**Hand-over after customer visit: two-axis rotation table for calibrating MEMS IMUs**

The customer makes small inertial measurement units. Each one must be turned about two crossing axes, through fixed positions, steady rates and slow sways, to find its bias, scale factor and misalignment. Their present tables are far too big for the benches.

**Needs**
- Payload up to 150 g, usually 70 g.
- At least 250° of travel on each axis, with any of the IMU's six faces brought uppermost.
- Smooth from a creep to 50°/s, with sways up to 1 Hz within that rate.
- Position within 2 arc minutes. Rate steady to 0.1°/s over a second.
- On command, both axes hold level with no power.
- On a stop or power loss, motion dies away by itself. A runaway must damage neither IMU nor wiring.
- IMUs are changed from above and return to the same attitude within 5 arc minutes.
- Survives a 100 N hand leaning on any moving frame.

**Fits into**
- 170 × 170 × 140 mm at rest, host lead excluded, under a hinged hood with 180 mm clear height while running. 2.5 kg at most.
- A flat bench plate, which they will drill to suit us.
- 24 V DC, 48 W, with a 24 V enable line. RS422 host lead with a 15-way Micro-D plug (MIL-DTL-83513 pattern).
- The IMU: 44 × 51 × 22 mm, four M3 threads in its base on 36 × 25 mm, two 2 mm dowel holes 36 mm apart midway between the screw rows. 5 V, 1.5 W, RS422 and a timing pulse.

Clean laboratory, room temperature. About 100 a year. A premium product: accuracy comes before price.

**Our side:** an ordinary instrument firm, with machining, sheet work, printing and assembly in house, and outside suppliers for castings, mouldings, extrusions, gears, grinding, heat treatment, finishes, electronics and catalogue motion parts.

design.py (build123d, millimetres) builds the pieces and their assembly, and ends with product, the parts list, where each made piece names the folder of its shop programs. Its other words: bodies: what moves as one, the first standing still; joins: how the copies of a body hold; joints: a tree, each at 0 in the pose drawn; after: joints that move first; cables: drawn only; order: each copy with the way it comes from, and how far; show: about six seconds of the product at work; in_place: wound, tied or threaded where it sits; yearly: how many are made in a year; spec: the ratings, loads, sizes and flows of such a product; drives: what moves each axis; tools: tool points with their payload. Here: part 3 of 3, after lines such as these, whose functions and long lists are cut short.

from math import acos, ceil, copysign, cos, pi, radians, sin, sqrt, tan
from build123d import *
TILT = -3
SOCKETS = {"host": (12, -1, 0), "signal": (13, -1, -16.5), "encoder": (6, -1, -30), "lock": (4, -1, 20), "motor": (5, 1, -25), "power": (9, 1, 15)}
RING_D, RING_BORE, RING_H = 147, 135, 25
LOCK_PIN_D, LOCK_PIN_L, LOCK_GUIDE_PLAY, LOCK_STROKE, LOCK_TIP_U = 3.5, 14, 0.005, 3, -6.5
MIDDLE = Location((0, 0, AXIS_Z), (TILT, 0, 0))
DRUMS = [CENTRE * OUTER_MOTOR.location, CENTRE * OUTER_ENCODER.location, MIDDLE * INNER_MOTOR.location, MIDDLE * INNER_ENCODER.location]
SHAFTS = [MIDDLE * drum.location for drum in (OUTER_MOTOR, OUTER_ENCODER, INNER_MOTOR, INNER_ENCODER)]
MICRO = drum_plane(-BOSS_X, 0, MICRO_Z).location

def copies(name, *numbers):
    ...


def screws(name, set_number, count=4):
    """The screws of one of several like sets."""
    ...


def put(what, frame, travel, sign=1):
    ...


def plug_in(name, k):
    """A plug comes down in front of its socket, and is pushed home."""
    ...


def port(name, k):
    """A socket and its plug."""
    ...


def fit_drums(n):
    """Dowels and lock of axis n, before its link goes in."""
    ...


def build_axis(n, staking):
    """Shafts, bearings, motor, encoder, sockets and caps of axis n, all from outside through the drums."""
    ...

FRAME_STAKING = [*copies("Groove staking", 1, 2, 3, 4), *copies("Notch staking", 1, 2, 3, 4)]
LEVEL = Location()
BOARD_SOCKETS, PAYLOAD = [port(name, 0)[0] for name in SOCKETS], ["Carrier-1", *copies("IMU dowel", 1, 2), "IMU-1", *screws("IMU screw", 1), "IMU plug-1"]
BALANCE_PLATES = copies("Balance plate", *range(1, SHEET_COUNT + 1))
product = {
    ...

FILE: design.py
    "order": [
        {"put": ["Base-1"]},
        put("Receptacle-1", MICRO, 12), put(copies("Jack post", 1, 2), MICRO, 10), put(copies("Ring dowel", 1, 2), LEVEL, 8),
        put(copies("Harness tube", 1, 2), LEVEL, 65), put(copies("Tube liner", 1, 2), LEVEL, 65), {"put": copies("Tube bead", 1, 2, 3, 4), "in_place": "poured"},
        {"group": "gimbal", "steps": [
            {"put": ["Guard ring-1"]}, *[put(f"Duct liner-{k}", DRUMS[k - 1], 6, -1) for k in (1, 2)], *fit_drums(1),
            {"group": "middle frame", "steps": [
                {"put": ["Middle frame-1"]}, put("Shaft dowel-1", SHAFTS[0], 8), put(["Shaft dowel-2", "Lock bush-1"], SHAFTS[1], 8), *fit_drums(2),
                put(["Trim screw-1", *copies("Trim rod", 1, 2)], DRUMS[3], 26), put("Trim nut-1", DRUMS[3], 10, -1), put(copies("Thumb screw", 1, 2), MIDDLE, 6, -1),
                {"group": "cradle", "steps": [
                    {"put": ["Cradle-1"]}, put("Shaft dowel-3", SHAFTS[2], 8), put(["Shaft dowel-4", "Lock bush-2"], SHAFTS[3], 8), put(copies("Carrier dowel", 1, 2), MIDDLE, 8),
                    *[put(copy, MIDDLE, 12, -1) for copy in (*BALANCE_PLATES, "Counterweight-1")], put(copies("Weight screw", 1, 2), MIDDLE, 18, -1)]},
                # The inner drums' plugs, stakings and caps go on once the outer shafts have brought their leads, with the frame turned up; listed here
                put("@cradle", MIDDLE, 45), *build_axis(2, FRAME_STAKING), put(port("imu", 1)[0], MIDDLE, 20)]},
            put("@middle frame", LEVEL, 60), *build_axis(1, [])]},
        put("@gimbal", LEVEL, 30), put(screws("Ring screw", 1), LEVEL, 35),
        {"group": "board", "steps": [{"put": ["Control board-1"]}, put(BOARD_SOCKETS, LEVEL, 6, -1)]},
        put("@board", LEVEL, 25, -1), put(screws("Board screw", 1), LEVEL, 28, -1), *[plug_in(name, 0) for name in SOCKETS],
        {"group": "heat bar", "steps": [{"put": ["Heat bar-1"]}, put("Gap pad-1", LEVEL, 3)]},
        put("@heat bar", LEVEL, 22, -1), {"put": copies("Heat bar screw", 1, 2, 3), "from": [0, -1, 0], "travel": 10},
        put("Bottom cover-1", LEVEL, 6, -1), put(screws("Cover screw", 1), LEVEL, 10, -1),
        put("Host plug-1", MICRO, 8), put(copies("Jackscrew", 1, 2), MICRO, 8),
        # The unit under test goes in last, from above, as at every change
        {"group": "payload", "steps": [{"put": ["Carrier-1"]}, put(copies("IMU dowel", 1, 2), MIDDLE, 8), put("IMU-1", MIDDLE, 8), put(screws("IMU screw", 1), MIDDLE, 12, -1), put("IMU plug-1", SHAFTS[2], 6)]},
        plug_in("imu", 1), put("@payload", MIDDLE, 50), put(screws("Carrier screw", 1), MIDDLE, 35),
    ],
    "show": [
        {"move": {"outer": 40 - TILT}, "seconds": 0.9},
        {"move": {"outer": 132 - TILT, "inner": 160}, "seconds": 3.2},
        {"move": {"outer": -TILT, "inner": 0}, "seconds": 3.2},
        {"move": {"outer lock": LOCK_STROKE, "inner lock": LOCK_STROKE}, "seconds": 0.3},
    ],
    "spec": {"grams": 2200, "volts": 24, "watts": 48, "size": [150, RING_D, None],
             "loads": [{"on": copy, "newtons": 100} for copy in ("Middle frame-1", "Cradle-1")]},  # a hand that leans on it
}
